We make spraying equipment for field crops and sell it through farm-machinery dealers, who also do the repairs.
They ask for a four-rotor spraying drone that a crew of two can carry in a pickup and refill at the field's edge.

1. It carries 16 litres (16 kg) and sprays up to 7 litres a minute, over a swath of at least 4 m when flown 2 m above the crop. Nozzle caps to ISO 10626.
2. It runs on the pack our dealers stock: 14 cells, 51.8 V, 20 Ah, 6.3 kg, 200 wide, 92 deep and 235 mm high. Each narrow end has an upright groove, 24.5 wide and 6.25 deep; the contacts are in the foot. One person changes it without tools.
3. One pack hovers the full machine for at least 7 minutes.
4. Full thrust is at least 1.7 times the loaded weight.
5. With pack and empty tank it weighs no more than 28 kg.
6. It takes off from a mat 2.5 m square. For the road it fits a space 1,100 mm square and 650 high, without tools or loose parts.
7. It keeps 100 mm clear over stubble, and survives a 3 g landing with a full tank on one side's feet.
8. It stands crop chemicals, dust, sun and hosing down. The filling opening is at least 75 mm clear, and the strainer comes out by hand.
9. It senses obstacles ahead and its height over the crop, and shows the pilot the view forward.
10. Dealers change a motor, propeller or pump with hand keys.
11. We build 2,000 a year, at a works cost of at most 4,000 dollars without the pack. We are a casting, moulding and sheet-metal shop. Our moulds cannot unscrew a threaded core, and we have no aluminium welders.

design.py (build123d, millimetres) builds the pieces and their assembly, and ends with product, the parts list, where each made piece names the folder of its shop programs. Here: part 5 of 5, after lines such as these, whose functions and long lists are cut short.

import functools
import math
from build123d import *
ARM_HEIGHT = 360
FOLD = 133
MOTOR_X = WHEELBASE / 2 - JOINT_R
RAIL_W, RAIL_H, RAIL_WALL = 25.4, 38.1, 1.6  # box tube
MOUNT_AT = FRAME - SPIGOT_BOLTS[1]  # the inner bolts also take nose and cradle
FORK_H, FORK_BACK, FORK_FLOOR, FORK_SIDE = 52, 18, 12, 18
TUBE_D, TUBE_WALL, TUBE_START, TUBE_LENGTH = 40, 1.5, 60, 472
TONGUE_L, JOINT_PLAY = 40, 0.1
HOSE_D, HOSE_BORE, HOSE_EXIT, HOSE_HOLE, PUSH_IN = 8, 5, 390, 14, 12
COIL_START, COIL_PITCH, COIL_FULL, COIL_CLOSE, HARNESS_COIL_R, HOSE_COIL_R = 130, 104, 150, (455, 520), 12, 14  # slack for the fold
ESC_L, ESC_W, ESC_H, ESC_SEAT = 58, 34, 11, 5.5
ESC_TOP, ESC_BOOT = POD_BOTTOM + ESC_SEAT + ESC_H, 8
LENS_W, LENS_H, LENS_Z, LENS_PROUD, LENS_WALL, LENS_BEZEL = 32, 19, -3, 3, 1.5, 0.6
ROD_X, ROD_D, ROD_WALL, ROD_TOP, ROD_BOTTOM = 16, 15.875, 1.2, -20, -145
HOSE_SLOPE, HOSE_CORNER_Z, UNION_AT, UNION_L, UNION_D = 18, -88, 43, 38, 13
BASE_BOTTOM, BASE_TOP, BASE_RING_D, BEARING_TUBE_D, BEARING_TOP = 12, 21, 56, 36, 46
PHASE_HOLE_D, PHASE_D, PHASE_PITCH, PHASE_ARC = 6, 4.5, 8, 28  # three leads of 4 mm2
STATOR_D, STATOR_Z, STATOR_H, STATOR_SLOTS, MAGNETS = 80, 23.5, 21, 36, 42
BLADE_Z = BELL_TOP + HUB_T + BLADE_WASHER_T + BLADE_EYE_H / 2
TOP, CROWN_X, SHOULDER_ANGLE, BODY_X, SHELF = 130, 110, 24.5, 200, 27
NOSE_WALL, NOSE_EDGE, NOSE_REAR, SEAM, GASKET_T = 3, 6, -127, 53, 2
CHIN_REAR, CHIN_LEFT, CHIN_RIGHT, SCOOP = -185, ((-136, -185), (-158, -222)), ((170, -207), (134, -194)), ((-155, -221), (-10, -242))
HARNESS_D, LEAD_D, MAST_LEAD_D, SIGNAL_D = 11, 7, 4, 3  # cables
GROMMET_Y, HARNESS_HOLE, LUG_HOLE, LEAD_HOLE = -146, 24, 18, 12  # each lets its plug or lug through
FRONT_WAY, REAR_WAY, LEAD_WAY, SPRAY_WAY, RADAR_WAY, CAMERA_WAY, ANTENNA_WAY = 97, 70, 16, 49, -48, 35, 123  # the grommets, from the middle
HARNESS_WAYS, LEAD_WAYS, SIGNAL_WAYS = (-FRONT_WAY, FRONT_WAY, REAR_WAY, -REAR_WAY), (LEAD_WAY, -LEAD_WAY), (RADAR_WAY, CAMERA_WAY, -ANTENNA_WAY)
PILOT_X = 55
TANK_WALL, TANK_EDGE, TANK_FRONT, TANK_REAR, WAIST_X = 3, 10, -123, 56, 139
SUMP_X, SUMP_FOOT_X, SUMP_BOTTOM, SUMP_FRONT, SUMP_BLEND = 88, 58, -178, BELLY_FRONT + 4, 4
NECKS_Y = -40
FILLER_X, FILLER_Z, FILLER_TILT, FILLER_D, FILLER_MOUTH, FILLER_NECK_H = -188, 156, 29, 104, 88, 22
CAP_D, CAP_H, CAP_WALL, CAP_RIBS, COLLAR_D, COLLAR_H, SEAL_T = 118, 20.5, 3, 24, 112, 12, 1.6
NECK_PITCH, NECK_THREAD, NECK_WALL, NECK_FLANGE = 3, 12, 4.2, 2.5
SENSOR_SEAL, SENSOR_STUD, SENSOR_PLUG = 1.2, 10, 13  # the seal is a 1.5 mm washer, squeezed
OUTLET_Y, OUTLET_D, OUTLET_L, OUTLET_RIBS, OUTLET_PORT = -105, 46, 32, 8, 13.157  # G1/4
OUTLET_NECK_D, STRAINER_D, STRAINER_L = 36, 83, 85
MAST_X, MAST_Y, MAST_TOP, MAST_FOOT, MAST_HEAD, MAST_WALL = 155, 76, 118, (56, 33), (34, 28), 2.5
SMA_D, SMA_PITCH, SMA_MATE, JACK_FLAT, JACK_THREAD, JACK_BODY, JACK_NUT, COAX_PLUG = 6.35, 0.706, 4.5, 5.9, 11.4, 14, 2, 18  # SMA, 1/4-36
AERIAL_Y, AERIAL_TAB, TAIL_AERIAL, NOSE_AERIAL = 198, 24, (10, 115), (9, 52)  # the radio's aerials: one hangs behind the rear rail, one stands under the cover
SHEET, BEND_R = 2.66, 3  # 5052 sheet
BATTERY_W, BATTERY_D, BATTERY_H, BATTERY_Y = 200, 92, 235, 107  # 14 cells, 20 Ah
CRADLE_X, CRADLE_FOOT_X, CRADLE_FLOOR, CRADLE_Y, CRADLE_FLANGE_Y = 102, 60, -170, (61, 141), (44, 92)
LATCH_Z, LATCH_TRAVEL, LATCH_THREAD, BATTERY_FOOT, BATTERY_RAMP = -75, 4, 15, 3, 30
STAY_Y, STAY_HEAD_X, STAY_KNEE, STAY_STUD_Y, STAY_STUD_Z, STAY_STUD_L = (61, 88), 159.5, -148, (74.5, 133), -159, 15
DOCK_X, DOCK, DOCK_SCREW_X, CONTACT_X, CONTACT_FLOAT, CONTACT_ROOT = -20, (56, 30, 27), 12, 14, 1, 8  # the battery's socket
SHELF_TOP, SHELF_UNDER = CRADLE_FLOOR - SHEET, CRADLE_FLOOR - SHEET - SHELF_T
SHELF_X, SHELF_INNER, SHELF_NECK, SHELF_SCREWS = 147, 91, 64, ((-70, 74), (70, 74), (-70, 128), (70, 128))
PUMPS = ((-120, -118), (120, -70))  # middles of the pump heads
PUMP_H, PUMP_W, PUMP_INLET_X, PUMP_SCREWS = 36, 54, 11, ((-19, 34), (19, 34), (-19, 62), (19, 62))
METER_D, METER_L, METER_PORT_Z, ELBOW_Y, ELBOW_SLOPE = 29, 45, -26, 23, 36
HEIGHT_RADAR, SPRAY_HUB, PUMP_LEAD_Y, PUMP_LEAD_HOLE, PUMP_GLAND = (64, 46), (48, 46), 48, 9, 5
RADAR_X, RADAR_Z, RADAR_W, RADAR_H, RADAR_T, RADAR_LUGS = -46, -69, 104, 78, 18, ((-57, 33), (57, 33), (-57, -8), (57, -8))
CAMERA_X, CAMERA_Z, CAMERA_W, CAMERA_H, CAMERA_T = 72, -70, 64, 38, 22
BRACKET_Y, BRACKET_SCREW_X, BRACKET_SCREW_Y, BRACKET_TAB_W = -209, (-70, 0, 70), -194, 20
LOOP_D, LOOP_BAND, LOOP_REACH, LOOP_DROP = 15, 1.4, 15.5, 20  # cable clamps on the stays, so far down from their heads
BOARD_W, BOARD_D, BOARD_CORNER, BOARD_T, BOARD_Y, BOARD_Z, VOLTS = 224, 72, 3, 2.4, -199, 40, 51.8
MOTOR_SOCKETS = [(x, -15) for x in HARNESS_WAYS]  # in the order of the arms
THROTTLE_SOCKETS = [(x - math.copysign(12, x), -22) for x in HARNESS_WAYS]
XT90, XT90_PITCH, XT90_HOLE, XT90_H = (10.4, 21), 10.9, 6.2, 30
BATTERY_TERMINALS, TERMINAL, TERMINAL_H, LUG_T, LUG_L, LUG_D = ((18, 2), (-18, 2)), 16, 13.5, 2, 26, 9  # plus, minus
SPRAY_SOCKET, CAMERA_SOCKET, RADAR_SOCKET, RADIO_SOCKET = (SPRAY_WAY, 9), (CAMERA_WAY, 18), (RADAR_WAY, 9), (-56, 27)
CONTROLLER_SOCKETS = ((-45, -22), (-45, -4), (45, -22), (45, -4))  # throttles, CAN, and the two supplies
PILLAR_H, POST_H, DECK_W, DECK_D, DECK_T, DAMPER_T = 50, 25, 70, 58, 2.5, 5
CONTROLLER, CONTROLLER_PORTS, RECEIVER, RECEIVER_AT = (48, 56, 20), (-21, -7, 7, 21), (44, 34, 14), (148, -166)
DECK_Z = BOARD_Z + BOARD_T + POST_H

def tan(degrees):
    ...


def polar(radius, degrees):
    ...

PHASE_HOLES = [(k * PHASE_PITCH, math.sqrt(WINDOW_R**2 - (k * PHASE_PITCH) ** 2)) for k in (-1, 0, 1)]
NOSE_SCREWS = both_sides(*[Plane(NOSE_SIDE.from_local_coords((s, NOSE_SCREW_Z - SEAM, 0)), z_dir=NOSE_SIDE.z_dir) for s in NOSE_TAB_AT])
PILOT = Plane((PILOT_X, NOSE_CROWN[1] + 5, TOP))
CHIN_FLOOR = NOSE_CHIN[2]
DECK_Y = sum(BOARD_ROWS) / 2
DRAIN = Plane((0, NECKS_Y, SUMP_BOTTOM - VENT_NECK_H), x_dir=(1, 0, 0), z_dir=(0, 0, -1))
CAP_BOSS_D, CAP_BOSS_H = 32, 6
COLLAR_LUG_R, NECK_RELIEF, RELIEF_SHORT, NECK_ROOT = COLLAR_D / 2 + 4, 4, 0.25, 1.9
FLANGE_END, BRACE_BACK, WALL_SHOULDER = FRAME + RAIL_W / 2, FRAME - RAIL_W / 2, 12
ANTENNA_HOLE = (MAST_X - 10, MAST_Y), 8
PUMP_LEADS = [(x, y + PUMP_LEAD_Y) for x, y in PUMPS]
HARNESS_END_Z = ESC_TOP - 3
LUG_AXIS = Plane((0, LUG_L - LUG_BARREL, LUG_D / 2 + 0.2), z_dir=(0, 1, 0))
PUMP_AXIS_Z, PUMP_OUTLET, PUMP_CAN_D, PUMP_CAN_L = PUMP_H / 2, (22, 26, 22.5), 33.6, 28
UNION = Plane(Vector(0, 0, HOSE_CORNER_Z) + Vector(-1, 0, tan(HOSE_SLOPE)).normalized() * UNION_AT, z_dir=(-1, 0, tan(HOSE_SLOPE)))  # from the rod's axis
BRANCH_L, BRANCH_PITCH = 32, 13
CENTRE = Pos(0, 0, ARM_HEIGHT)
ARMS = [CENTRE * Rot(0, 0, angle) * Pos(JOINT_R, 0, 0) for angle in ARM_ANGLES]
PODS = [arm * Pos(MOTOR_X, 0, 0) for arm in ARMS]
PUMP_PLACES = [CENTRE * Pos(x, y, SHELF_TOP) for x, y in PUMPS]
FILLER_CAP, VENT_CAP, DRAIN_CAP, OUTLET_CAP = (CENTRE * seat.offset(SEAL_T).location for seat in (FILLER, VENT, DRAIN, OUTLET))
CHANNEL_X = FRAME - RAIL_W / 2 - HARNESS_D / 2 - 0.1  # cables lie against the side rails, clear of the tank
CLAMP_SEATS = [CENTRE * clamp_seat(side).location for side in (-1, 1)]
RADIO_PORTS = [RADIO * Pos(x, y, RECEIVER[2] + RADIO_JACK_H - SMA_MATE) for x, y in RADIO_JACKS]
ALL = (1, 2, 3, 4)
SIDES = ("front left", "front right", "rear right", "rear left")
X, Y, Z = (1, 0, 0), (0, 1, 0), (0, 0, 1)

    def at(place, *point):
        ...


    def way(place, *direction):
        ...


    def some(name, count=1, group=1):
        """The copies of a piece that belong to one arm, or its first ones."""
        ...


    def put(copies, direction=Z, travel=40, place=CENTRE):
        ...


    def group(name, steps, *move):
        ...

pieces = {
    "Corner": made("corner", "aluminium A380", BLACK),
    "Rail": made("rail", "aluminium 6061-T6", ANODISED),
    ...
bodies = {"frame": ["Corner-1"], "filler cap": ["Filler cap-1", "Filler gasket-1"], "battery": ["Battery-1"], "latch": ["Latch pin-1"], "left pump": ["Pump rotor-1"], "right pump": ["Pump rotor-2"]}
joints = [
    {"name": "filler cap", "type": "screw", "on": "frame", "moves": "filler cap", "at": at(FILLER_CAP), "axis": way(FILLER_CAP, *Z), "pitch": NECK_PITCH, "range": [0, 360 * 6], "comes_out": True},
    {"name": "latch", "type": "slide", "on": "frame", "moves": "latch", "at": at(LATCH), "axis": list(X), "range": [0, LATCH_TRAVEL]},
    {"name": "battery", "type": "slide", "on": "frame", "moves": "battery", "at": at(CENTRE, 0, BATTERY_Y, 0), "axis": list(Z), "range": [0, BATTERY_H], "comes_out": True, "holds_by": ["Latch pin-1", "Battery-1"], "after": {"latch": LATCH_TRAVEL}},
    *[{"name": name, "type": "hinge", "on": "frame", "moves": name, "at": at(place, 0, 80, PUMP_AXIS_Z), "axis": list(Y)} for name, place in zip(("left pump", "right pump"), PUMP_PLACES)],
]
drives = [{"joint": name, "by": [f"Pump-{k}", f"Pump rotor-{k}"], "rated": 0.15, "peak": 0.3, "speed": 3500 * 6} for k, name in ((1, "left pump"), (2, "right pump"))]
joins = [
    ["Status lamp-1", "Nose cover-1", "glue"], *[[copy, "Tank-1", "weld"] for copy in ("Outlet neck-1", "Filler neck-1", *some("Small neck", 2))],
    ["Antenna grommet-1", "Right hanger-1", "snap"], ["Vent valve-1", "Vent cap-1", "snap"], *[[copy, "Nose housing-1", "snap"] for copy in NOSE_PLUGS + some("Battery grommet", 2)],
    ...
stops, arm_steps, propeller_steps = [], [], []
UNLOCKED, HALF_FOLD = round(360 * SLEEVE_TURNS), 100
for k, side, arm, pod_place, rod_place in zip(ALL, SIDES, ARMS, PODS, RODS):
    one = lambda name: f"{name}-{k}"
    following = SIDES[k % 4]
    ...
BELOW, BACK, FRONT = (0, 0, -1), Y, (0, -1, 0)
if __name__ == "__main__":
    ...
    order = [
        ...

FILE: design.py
        *[step for k, side, way_in in ((1, "Left", (-1, 0, 0)), (2, "Right", X)) for step in (
            *group(f"stay {k}", [{"put": [f"{side} stay-1"]}, put(f"Clamp stud-{k}", BELOW, STAY_STUD_L + 3, CLAMP_SEATS[k - 1])], way_in, 50), put(some("Stay nut", 2, k), way_in, 15))],
        put(some("Cradle bolt", 2), Z, 60), *[{"put": [f"Cradle washer-{k}"], "path": [[0, 0, -13], [side * 30, 0, 0]]} for k, side in ((1, -1), (2, 1))], put(some("Cradle nut", 2), BELOW, 14), put(some("Keel screw", 4), BELOW, 14),
        put(["Battery socket-1", *some("Battery contact", 2)], Z, 200), put(some("Socket screw", 2), BELOW, 14),
        # The socket's leads go lugs first through the left hanger's window and the nose's floor; clamps and split grommets close round them afterwards
        *[put(f"{name}-{k}", Z, 15, place) for name in ("Cable clamp", "Clamp nut") for k, place in zip((1, 2), CLAMP_SEATS)], put(some("Battery grommet", 2), Z, 10),
        *[put([f"Cable lug-{k}", f"Lug sleeve-{k}"], Z, 15) for k in (1, 2)], put(some("Terminal screw", 2), Z, 14), put("Avionics deck-1", Z, 10), put(some("Deck screw", 4), Z, 10),
        put("Controller damper-1", Z, 10), put("Flight controller-1", Z, 10),
        {"put": ["Left suction hose-1", "Right suction hose-1"], "in_place": "threaded"},  # bowed and pushed into their fittings
        put("Antenna grommet-1", Z, 10), *group("mast", [{"put": ["Antenna mast-1"]}, put("Compass-1", BELOW, 100), put("Bulkhead jack-1", BELOW, 110), put("Antenna nut-1", Z, 12)], Z, 30),
        put(some("Mast screw", 2), Z, 14), put("Antenna-1", Z, 12), put("Tail aerial-1", BELOW, 10),
        *group("nose cover", [{"put": ["Nose cover-1"]}, put("Status lamp-1", Z, 12)], Z, 60),
        *[put(f"Cover screw-{k}", Z, 10, seat.location) for k, seat in zip(ALL, NOSE_SCREWS)],
        *propeller_steps,
        put("Strainer-1", Z, STRAINER_L + 5, FILLER_CAP),
        *group("filler cap", [{"put": ["Filler cap-1"]}, put("Filler gasket-1", BELOW, 25, FILLER_CAP)], Z, 25, FILLER_CAP),
        *group("latch", [{"put": ["Latch body-1", "Latch pin-1"]}, put("Latch nut-1", (-1, 0, 0), 20)], X, 20),
        {**put("Battery-1", Z, 310), "aside": {"Latch pin-1": [LATCH_TRAVEL, 0, 0]}},  # the groove's mouth ramps the pin back, and it clicks in at the end
    ]

    # Supply rails
    #   51.8 V (58.8 V full), 105 A in hover, 275 A for seconds: battery, its switch and protection, socket (300 A), two 16 mm2 leads, the board's terminals (350 A)
    #   51.8 V, 5 A fuse F1: board, spray trunk, spray hub
    #   12 V 1 A, four times, each from a 100 V converter behind its own fuse: U1 for front radar (0.2 A) and radio (0.45 A), U4 for camera and lamps (0.9 A), and U2 and U3, of which either runs the flight controller (0.6 A)
    #   5 V 0.5 A: the flight controller's output; satellite receiver (0.3 A), compass and status lamp
    # Motors and sensors
    #   each rotor, 26 A in hover and 68 A for seconds: speed controller in its pod (80 A); harness of 2 x 6 mm2 from an XT90 socket, with its own throttle and speed wires from the flight controller
    #   each stator, 38 A in hover and 73 A for seconds: three leads of 4 mm2 to a plug under the base, which mates one way only
    #   each position lamp: lamp output of its speed controller, twin lead
    #   each pump, 1.2 A: its own driver, lead with power and CAN from the spray hub
    #   flow meters, level switch, height radar and the battery's report: inputs of the spray hub, one lead each
    #   CAN runs in one line from the front radar past the flight controller to the spray hub, is terminated in those two, and reaches no rotor
    #   camera: video through the board to the radio; antenna and compass: one sleeved lead to the satellite receiver
    #   radio: one aerial on its own jack, for the front; a coax beside the left rail to the tail's aerial, which the tank does not shade
    #   no brakes, encoders or fans; the radio's disarm command, the controllers' time-out and the battery's switch stop the drives
    HOSE_Z, FRONT_Z, REAR_Z, DUCT_Z, LEAD_Z, COAX_Z = 4.5, -5.5, -13.5, -15, -28, 11  # lanes beside the tank
    LEAD_X, MOUTH, BOARD_TOP = 154.5, 139, BOARD_Z + BOARD_T

    def laid(corners, d, body="frame", place=CENTRE):
        """Points and directions along straight runs, with bends of a good three diameters' radius."""
        corners = [Vector(at(place, *c)) for c in corners]
        ways = [(b - a).normalized() for a, b in zip(corners, corners[1:])]
        stations = [(corners[0], ways[0])]
        for corner_point, before, after in zip(corners[1:], ways, ways[1:]):
            angle = before.get_angle(after)
            reach = 3.1 * d * tan(angle / 2)
            middle = (corner_point + (after - before).normalized() * reach * tan(angle / 4), (before + after).normalized())
            stations += [(corner_point - before * reach, before), *[middle] * (angle > 50), (corner_point + after * reach, after)]
        stations.append((corners[-1], ways[-1]))
        apart = [s for s, last in zip(stations, [None] + stations) if last is None or (s[0] - last[0]).length > 2]
        return [[body, [round(v, 2) for v in point], [round(v, 4) for v in direction]] for point, direction in apart]

    def cable(d, corners, body="frame", place=CENTRE, finish="black rubber"):
        return {"d": d, "finish": finish, "through": laid(corners, d, body, place)}

    def on_board(socket, z=BOARD_TOP):
        return socket[0], BOARD_Y + socket[1], z

    def arch(socket, top, bottom, start=BOARD_TOP):
        """From a socket of the board over to the grommet behind it, and down."""
        return [on_board(socket, start), on_board(socket, top), (socket[0], GROMMET_Y, top), (socket[0], GROMMET_Y, bottom)]

    def round_tank(side, z, x=CHANNEL_X, y=GROMMET_Y):
        """From the duct behind the front rail into the channel beside the tank."""
        return [(side * (x - 33), y, z), (side * x, y + 33, z)]

    def eased(x, start, end):
        t = min(max((x - start) / (end - start), 0), 1)
        return t * t * (3 - 2 * t)

    def coiled(lane, radius, turns, lead, end, body, place):
        """Harness and hose are heat-set to a helix in the arm's tube. They pay out 70 for the 63 that the fold takes, and draw themselves back clear of the tongue."""
        run = lambda x: x if x > lead else max(x + lead, 0) ** 2 / (4 * lead)

        def point(x):
            r = lane + (radius - lane) * eased(x, TUBE_START, COIL_FULL) + (HARNESS_END_Z - radius) * eased(x, *COIL_CLOSE)
            return Vector(x, *polar(r, 90 + 360 * (run(x - COIL_START) - run(x - COIL_START - turns * COIL_PITCH)) / COIL_PITCH))

        return [[body, at(place, *point(x)), way(place, *(point(x + 0.1) - point(x - 0.1)).normalized())] for x in range(TONGUE_L + 15, end, 10)]

    cables = []
    for k, side, arm, pod_place, socket, throttle in zip(ALL, SIDES, ARMS, PODS, MOTOR_SOCKETS, THROTTLE_SOCKETS):
        x, front, body, plug_top = math.copysign(1, socket[0]), k < 3, f"{side} arm", BOARD_TOP + XT90_H
        through_corner = lambda z: [at(Pos(0, 0, -ARM_HEIGHT) * arm, -FORK_BACK, 0, z)]
        to_arm = arch(socket, plug_top + 3.1 * HARNESS_D, FRONT_Z if front else DUCT_Z, plug_top)
        to_arm += [(-x * GROMMET_Y, GROMMET_Y, FRONT_Z)] if front else [*round_tank(x, DUCT_Z), (x * CHANNEL_X, -MOUNT_AT, REAR_Z), (x * CHANNEL_X, 92, REAR_Z), (x * MOUTH, MOUTH, FRONT_Z)]
        in_arm = coiled(FRONT_Z, -HARNESS_COIL_R, 3, 30, COIL_CLOSE[1] + 1, body, arm) + [[body, at(pod_place, -ESC_L / 2 - ESC_BOOT, 0, HARNESS_END_Z), way(arm, *X)]]
        cables += [{"d": HARNESS_D, "finish": "black rubber", "through": laid(to_arm + through_corner(FRONT_Z), HARNESS_D) + in_arm},
                   cable(SIGNAL_D, [on_board(throttle), on_board(throttle, plug_top - 14), (socket[0] - x * XT90[0] / 2, BOARD_Y + throttle[1], plug_top - 2)])]

        px, py, pz = Vector(*PUMPS[x > 0], SHELF_TOP) + Vector(PUMP_OUTLET) + Vector(0, BRANCH_L, BRANCH_PITCH / 2 * (-1 if front else 1))
        to_arm = [(px, py - PUSH_IN, pz), *[(px, -12, pz), (-142, 34, pz)] * (x < 0), (x * 142, 94 if front else 58, pz)]
        to_arm += [(x * 138, 97, HOSE_Z), (x * CHANNEL_X, 62, HOSE_Z), (x * CHANNEL_X, -100, HOSE_Z), (x * MOUTH, -MOUTH, HOSE_Z)] if front else [(x * 126, 126, -110), (x * 126, 126, HOSE_Z)]
        union_mouth = lambda z: at(Pos(MOTOR_X + ROD_X, 0, 0) * UNION.location, 0, 0, z)
        way_out = [(HOSE_EXIT - 37, 0, HOSE_COIL_R), (HOSE_EXIT - 23, 0, HOSE_COIL_R), (HOSE_EXIT + 12, 0, -36), union_mouth(70), union_mouth(UNION_L / 2 - PUSH_IN)]
        in_arm = coiled(HOSE_Z, HOSE_COIL_R, 2, 12, HOSE_EXIT - 40, body, arm) + laid(way_out, HOSE_D, body, arm)
        cables.append({"d": HOSE_D, "finish": "#e4e4e6 plastic", "through": laid(to_arm + through_corner(HOSE_Z), HOSE_D) + in_arm})

        cables += [cable(PHASE_D, [(dx, y, BASE_BOTTOM), (dx, y, STATOR_Z - 2)], body, pod_place) for dx, y in PHASE_HOLES]
        cables.append(cable(2, [(ESC_L / 2, 0, LENS_Z - 1.5), (ESC_L / 2 + 4, 0, LENS_Z - 1.3)], body, pod_place))

    def through_clamp(k, lane=0):
        """Down from under the side rail and through the loop on a stay; gives the places before and behind it."""
        x, y, z = at(Pos(0, 0, -ARM_HEIGHT) * CLAMP_SEATS[k], LOOP_REACH + lane * 3.6, 0, LOOP_D / 2 + LOOP_BAND + 0.1)
        return (x, y - 25, z), (x, y + 8, z)

    lug_z = BOARD_TOP + TERMINAL_H + LUG_AXIS.origin.Z
    for (x, y), way_x, lane, drop, finish in zip(BATTERY_TERMINALS, LEAD_WAYS, (1, -1), (BATTERY_Y - 2, BATTERY_Y + 9), ("red rubber", "black rubber")):
        lane_x, lane_y, dock_z = LEAD_X - lane * 3.6, GROMMET_Y + (lane + 1) * 3.6, CRADLE_FLOOR + 16
        before, (loop_x, _, loop_z) = through_clamp(0, lane)
        cables.append(cable(LEAD_D, [(x, BOARD_Y + y + LUG_L, lug_z), (way_x, GROMMET_Y, lug_z), (way_x, GROMMET_Y, LEAD_Z), *[(way_x - 34, lane_y, LEAD_Z)] * (lane > 0), *round_tank(-1, LEAD_Z, lane_x, lane_y),
                                     (-lane_x, -6 * lane, LEAD_Z), before, (loop_x, drop, loop_z), (loop_x, drop, dock_z), (DOCK_X - DOCK[0] / 2, drop, dock_z)], finish=finish))

    hub_x, hub_y, upper, lower = SHELF_SCREWS[1][0], sum(CRADLE_Y) / 2, SHELF_UNDER - 26, SHELF_UNDER - 36
    trunk, (trunk_x, _, trunk_z) = through_clamp(1)
    hub_port = lambda dx, z: [(hub_x + dx, hub_y - 19, z), (hub_x + dx, hub_y - 48, z)]
    meter_back = lambda n: [(PUMPS[n][0] + PUMP_INLET_X, y, lower) for y in (5, PUMPS[n][1] + METER_D / 2)]
    pump_foot = lambda n: [(*PUMP_LEADS[n], upper), (*PUMP_LEADS[n], SHELF_TOP - PUMP_GLAND)]
    level_end = at(DRAIN.location, 0, 0, SEAL_T + SENSOR_STUD - SENSOR_SEAL + SENSOR_PLUG)
    controller_side = lambda side, dy: (side * (CONTROLLER[0] / 2 + 3), BOARD_Y + DECK_Y + dy, DECK_Z + DECK_T + DAMPER_T + 10)
    receiver_top = lambda side, dy, z=SHELF + NOSE_WALL + RECEIVER[2] + 3: (side * RECEIVER_AT[0], RECEIVER_AT[1] + dy, z)
    radio_jack = lambda dz: at(Pos(0, 0, -ARM_HEIGHT) * RADIO_PORTS[1], 0, 0, COAX_PLUG + dz)
    tail_jack = lambda dz: (-MOUNT_AT, AERIAL_Y, RAIL_H / 2 + SHEET + JACK_BODY + dz)
    controller_z, under_rail = controller_side(1, 0)[2], -RAIL_H / 2 - 4
    from_sensor = lambda x, z, socket: [(x, BRACKET_Y, z), (x, CHIN_REAR - 7, z), (x, CHIN_REAR - 7, CHIN_FLOOR - 14), (x, CHIN_REAR + 10, under_rail), *arch(socket, 62, under_rail)[::-1]]
    cables += [
        cable(LEAD_D, [*arch(SPRAY_SOCKET, 74, LEAD_Z), *round_tank(1, LEAD_Z, LEAD_X), (LEAD_X, 0, LEAD_Z), trunk, (trunk_x, BATTERY_Y + 32, trunk_z), (trunk_x, hub_y + 10, lower - 3),
                       (hub_x + SPRAY_HUB[0] / 2, hub_y + 10, lower - 3)]),
        cable(5, [*hub_port(-16, upper), (-hub_x - 16, 18, upper), (-hub_x - 16, PUMP_LEADS[0][1], upper), *pump_foot(0)]), cable(5, [hub_port(16, upper)[0], (hub_x + 16, PUMP_LEADS[1][1], upper), *pump_foot(1)]),
        cable(3, hub_port(-16, lower) + meter_back(0)), cable(3, hub_port(16, lower) + meter_back(1)),
        cable(3, [*hub_port(0, lower - 6), (0, 0, level_end[2] - 12), (0, NECKS_Y, level_end[2] - 12), level_end]),
        cable(SIGNAL_D, [(hub_x - SPRAY_HUB[0] / 2, hub_y, upper), (HEIGHT_RADAR[0] / 2 - hub_x, hub_y, upper)]),
        cable(SIGNAL_D, [(DOCK_X, BATTERY_Y, SHELF_TOP - PUMP_GLAND), (DOCK_X, BATTERY_Y, upper + 9), (hub_x - SPRAY_HUB[0] / 2, BATTERY_Y, upper + 9)]),
        cable(SIGNAL_D, from_sensor(RADAR_SOCKET[0], RADAR_Z - 24, RADAR_SOCKET)), cable(SIGNAL_D, from_sensor(CAMERA_X - 20, CAMERA_Z - 14, CAMERA_SOCKET)),
        *[cable(SIGNAL_D, [controller_side(math.copysign(1, socket[0]), dy), on_board(socket, controller_z), on_board(socket)]) for socket, dy in zip(CONTROLLER_SOCKETS, 2 * CONTROLLER_PORTS[:2])],
        *[cable(SIGNAL_D, [controller_side(side, CONTROLLER_PORTS[2]), (side * 58, BOARD_Y + DECK_Y + CONTROLLER_PORTS[2], controller_z), (side * 86, RECEIVER_AT[1] - 6, 68), receiver_top(side, -12, 68), receiver_top(side, -12)]) for side in (1, -1)],
        cable(SIGNAL_D, [on_board(RADIO_SOCKET), on_board(RADIO_SOCKET, 60), (-120, RECEIVER_AT[1], 60), receiver_top(-1, 12, 60), receiver_top(-1, 12)]),
        cable(2, [at(PILOT.location, 0, 0, -9), at(PILOT.location, 0, 0, -20), (PILOT_X, *controller_side(1, CONTROLLER_PORTS[3])[1:]), controller_side(1, CONTROLLER_PORTS[3])]),
        cable(MAST_LEAD_D, [(MAST_X, MAST_Y, MAST_TOP - MAST_WALL - JACK_BODY), (MAST_X, MAST_Y, MAST_TOP - 35), (*ANTENNA_HOLE[0], 50), (ANTENNA_HOLE[0][0], MAST_Y + 1, COAX_Z), (CHANNEL_X, TANK_REAR - 8, COAX_Z), (CHANNEL_X, -114, COAX_Z),
                         (ANTENNA_WAY, GROMMET_Y, COAX_Z), (ANTENNA_WAY, GROMMET_Y, 60), receiver_top(1, 12, 60), receiver_top(1, 12)]),
        cable(SIGNAL_D, [radio_jack(0), radio_jack(12), (-ANTENNA_WAY, GROMMET_Y, radio_jack(12)[2]), (-ANTENNA_WAY, GROMMET_Y, COAX_Z), (-CHANNEL_X, -114, COAX_Z), (-CHANNEL_X, CRADLE_FLANGE_Y[1] + 8, COAX_Z),
                         (-120, BRACE_BACK - 15, RAIL_H - 6), tail_jack(12), tail_jack(0)]),
    ]
    tether_z = CAP_WALL + CAP_BOSS_H + 1.2
    cables.append({"d": 2.5, "finish": "black rubber", "through": laid([(0, 0, tether_z), (22, 0, tether_z)], 2.5, "filler cap", FILLER_CAP) + laid(
        [(36, 0, 16), (52, 0, 20), (68, 0, 15), (78, 0, 2), (76, 0, -12), (COLLAR_LUG_R, 0, -22), (COLLAR_LUG_R, 0, NECK_FLANGE - FILLER_NECK_H - COLLAR_H - SEAL_T)], 2.5, place=FILLER_CAP)})

    def all_four(joint, value):
        return {f"{side} {joint}": value for side in SIDES}

    def flying(turns):
        return {**{f"{side} rotor": 360 * turns * (1 if k % 2 else -1) for k, side in zip(ALL, SIDES)}, "left pump": 360 * turns, "right pump": 360 * turns}

    product = {
        "name": "Four-rotor crop sprayer, 16 litres",
        "yearly": 2000,
        "pieces": pieces,
        "bodies": bodies,
        "joins": joins,
        "joints": joints,
        "stops": stops,
        "drives": drives,
        "tools": [{"on": "Tank-1", "at": at(CENTRE, 0, NECKS_Y, 0), "payload_kg": 16}],
        "balances": True,
        "cables": cables,
        "order": order,
        "show": [
            {"move": all_four("sleeve", UNLOCKED), "seconds": 0.6},
            {"move": all_four("fold", FOLD), "seconds": 1.4},
            {"move": all_four("fold", 0), "seconds": 1.2},
            {"move": all_four("sleeve", 0), "seconds": 0.5},
            {"move": flying(6), "seconds": 3, "steady": True},
        ],
        "carries": [{"on": ["Tank-1"], "newtons": 160}],
        "spec": {
            "grams": 24300,
            "volts": VOLTS,
            "watts": 5500,
            "loads": [{"on": f"Hub-{k}", "newtons": 190, "way": list(Z), "at": at(place, 0, 0, BLADE_Z)} for k, place in zip(ALL, PODS)]  # full thrust
            + [{"in": copy, "bar": 0.1} for copy in ("Tank-1", "Filler cap-1", "Vent cap-1", "Drain cap-1")],  # the tank is vented both ways
            "flows": [{"of": "water", "bar": 0.1, "in": at(CENTRE, 0, OUTLET_Y, SUMP_BOTTOM + 45), "out": at(place * Pos(PUMP_OUTLET), 0, BRANCH_L - PUSH_IN - 2, BRANCH_PITCH / 2), "bore": 4} for place in PUMP_PLACES],
        },
    }
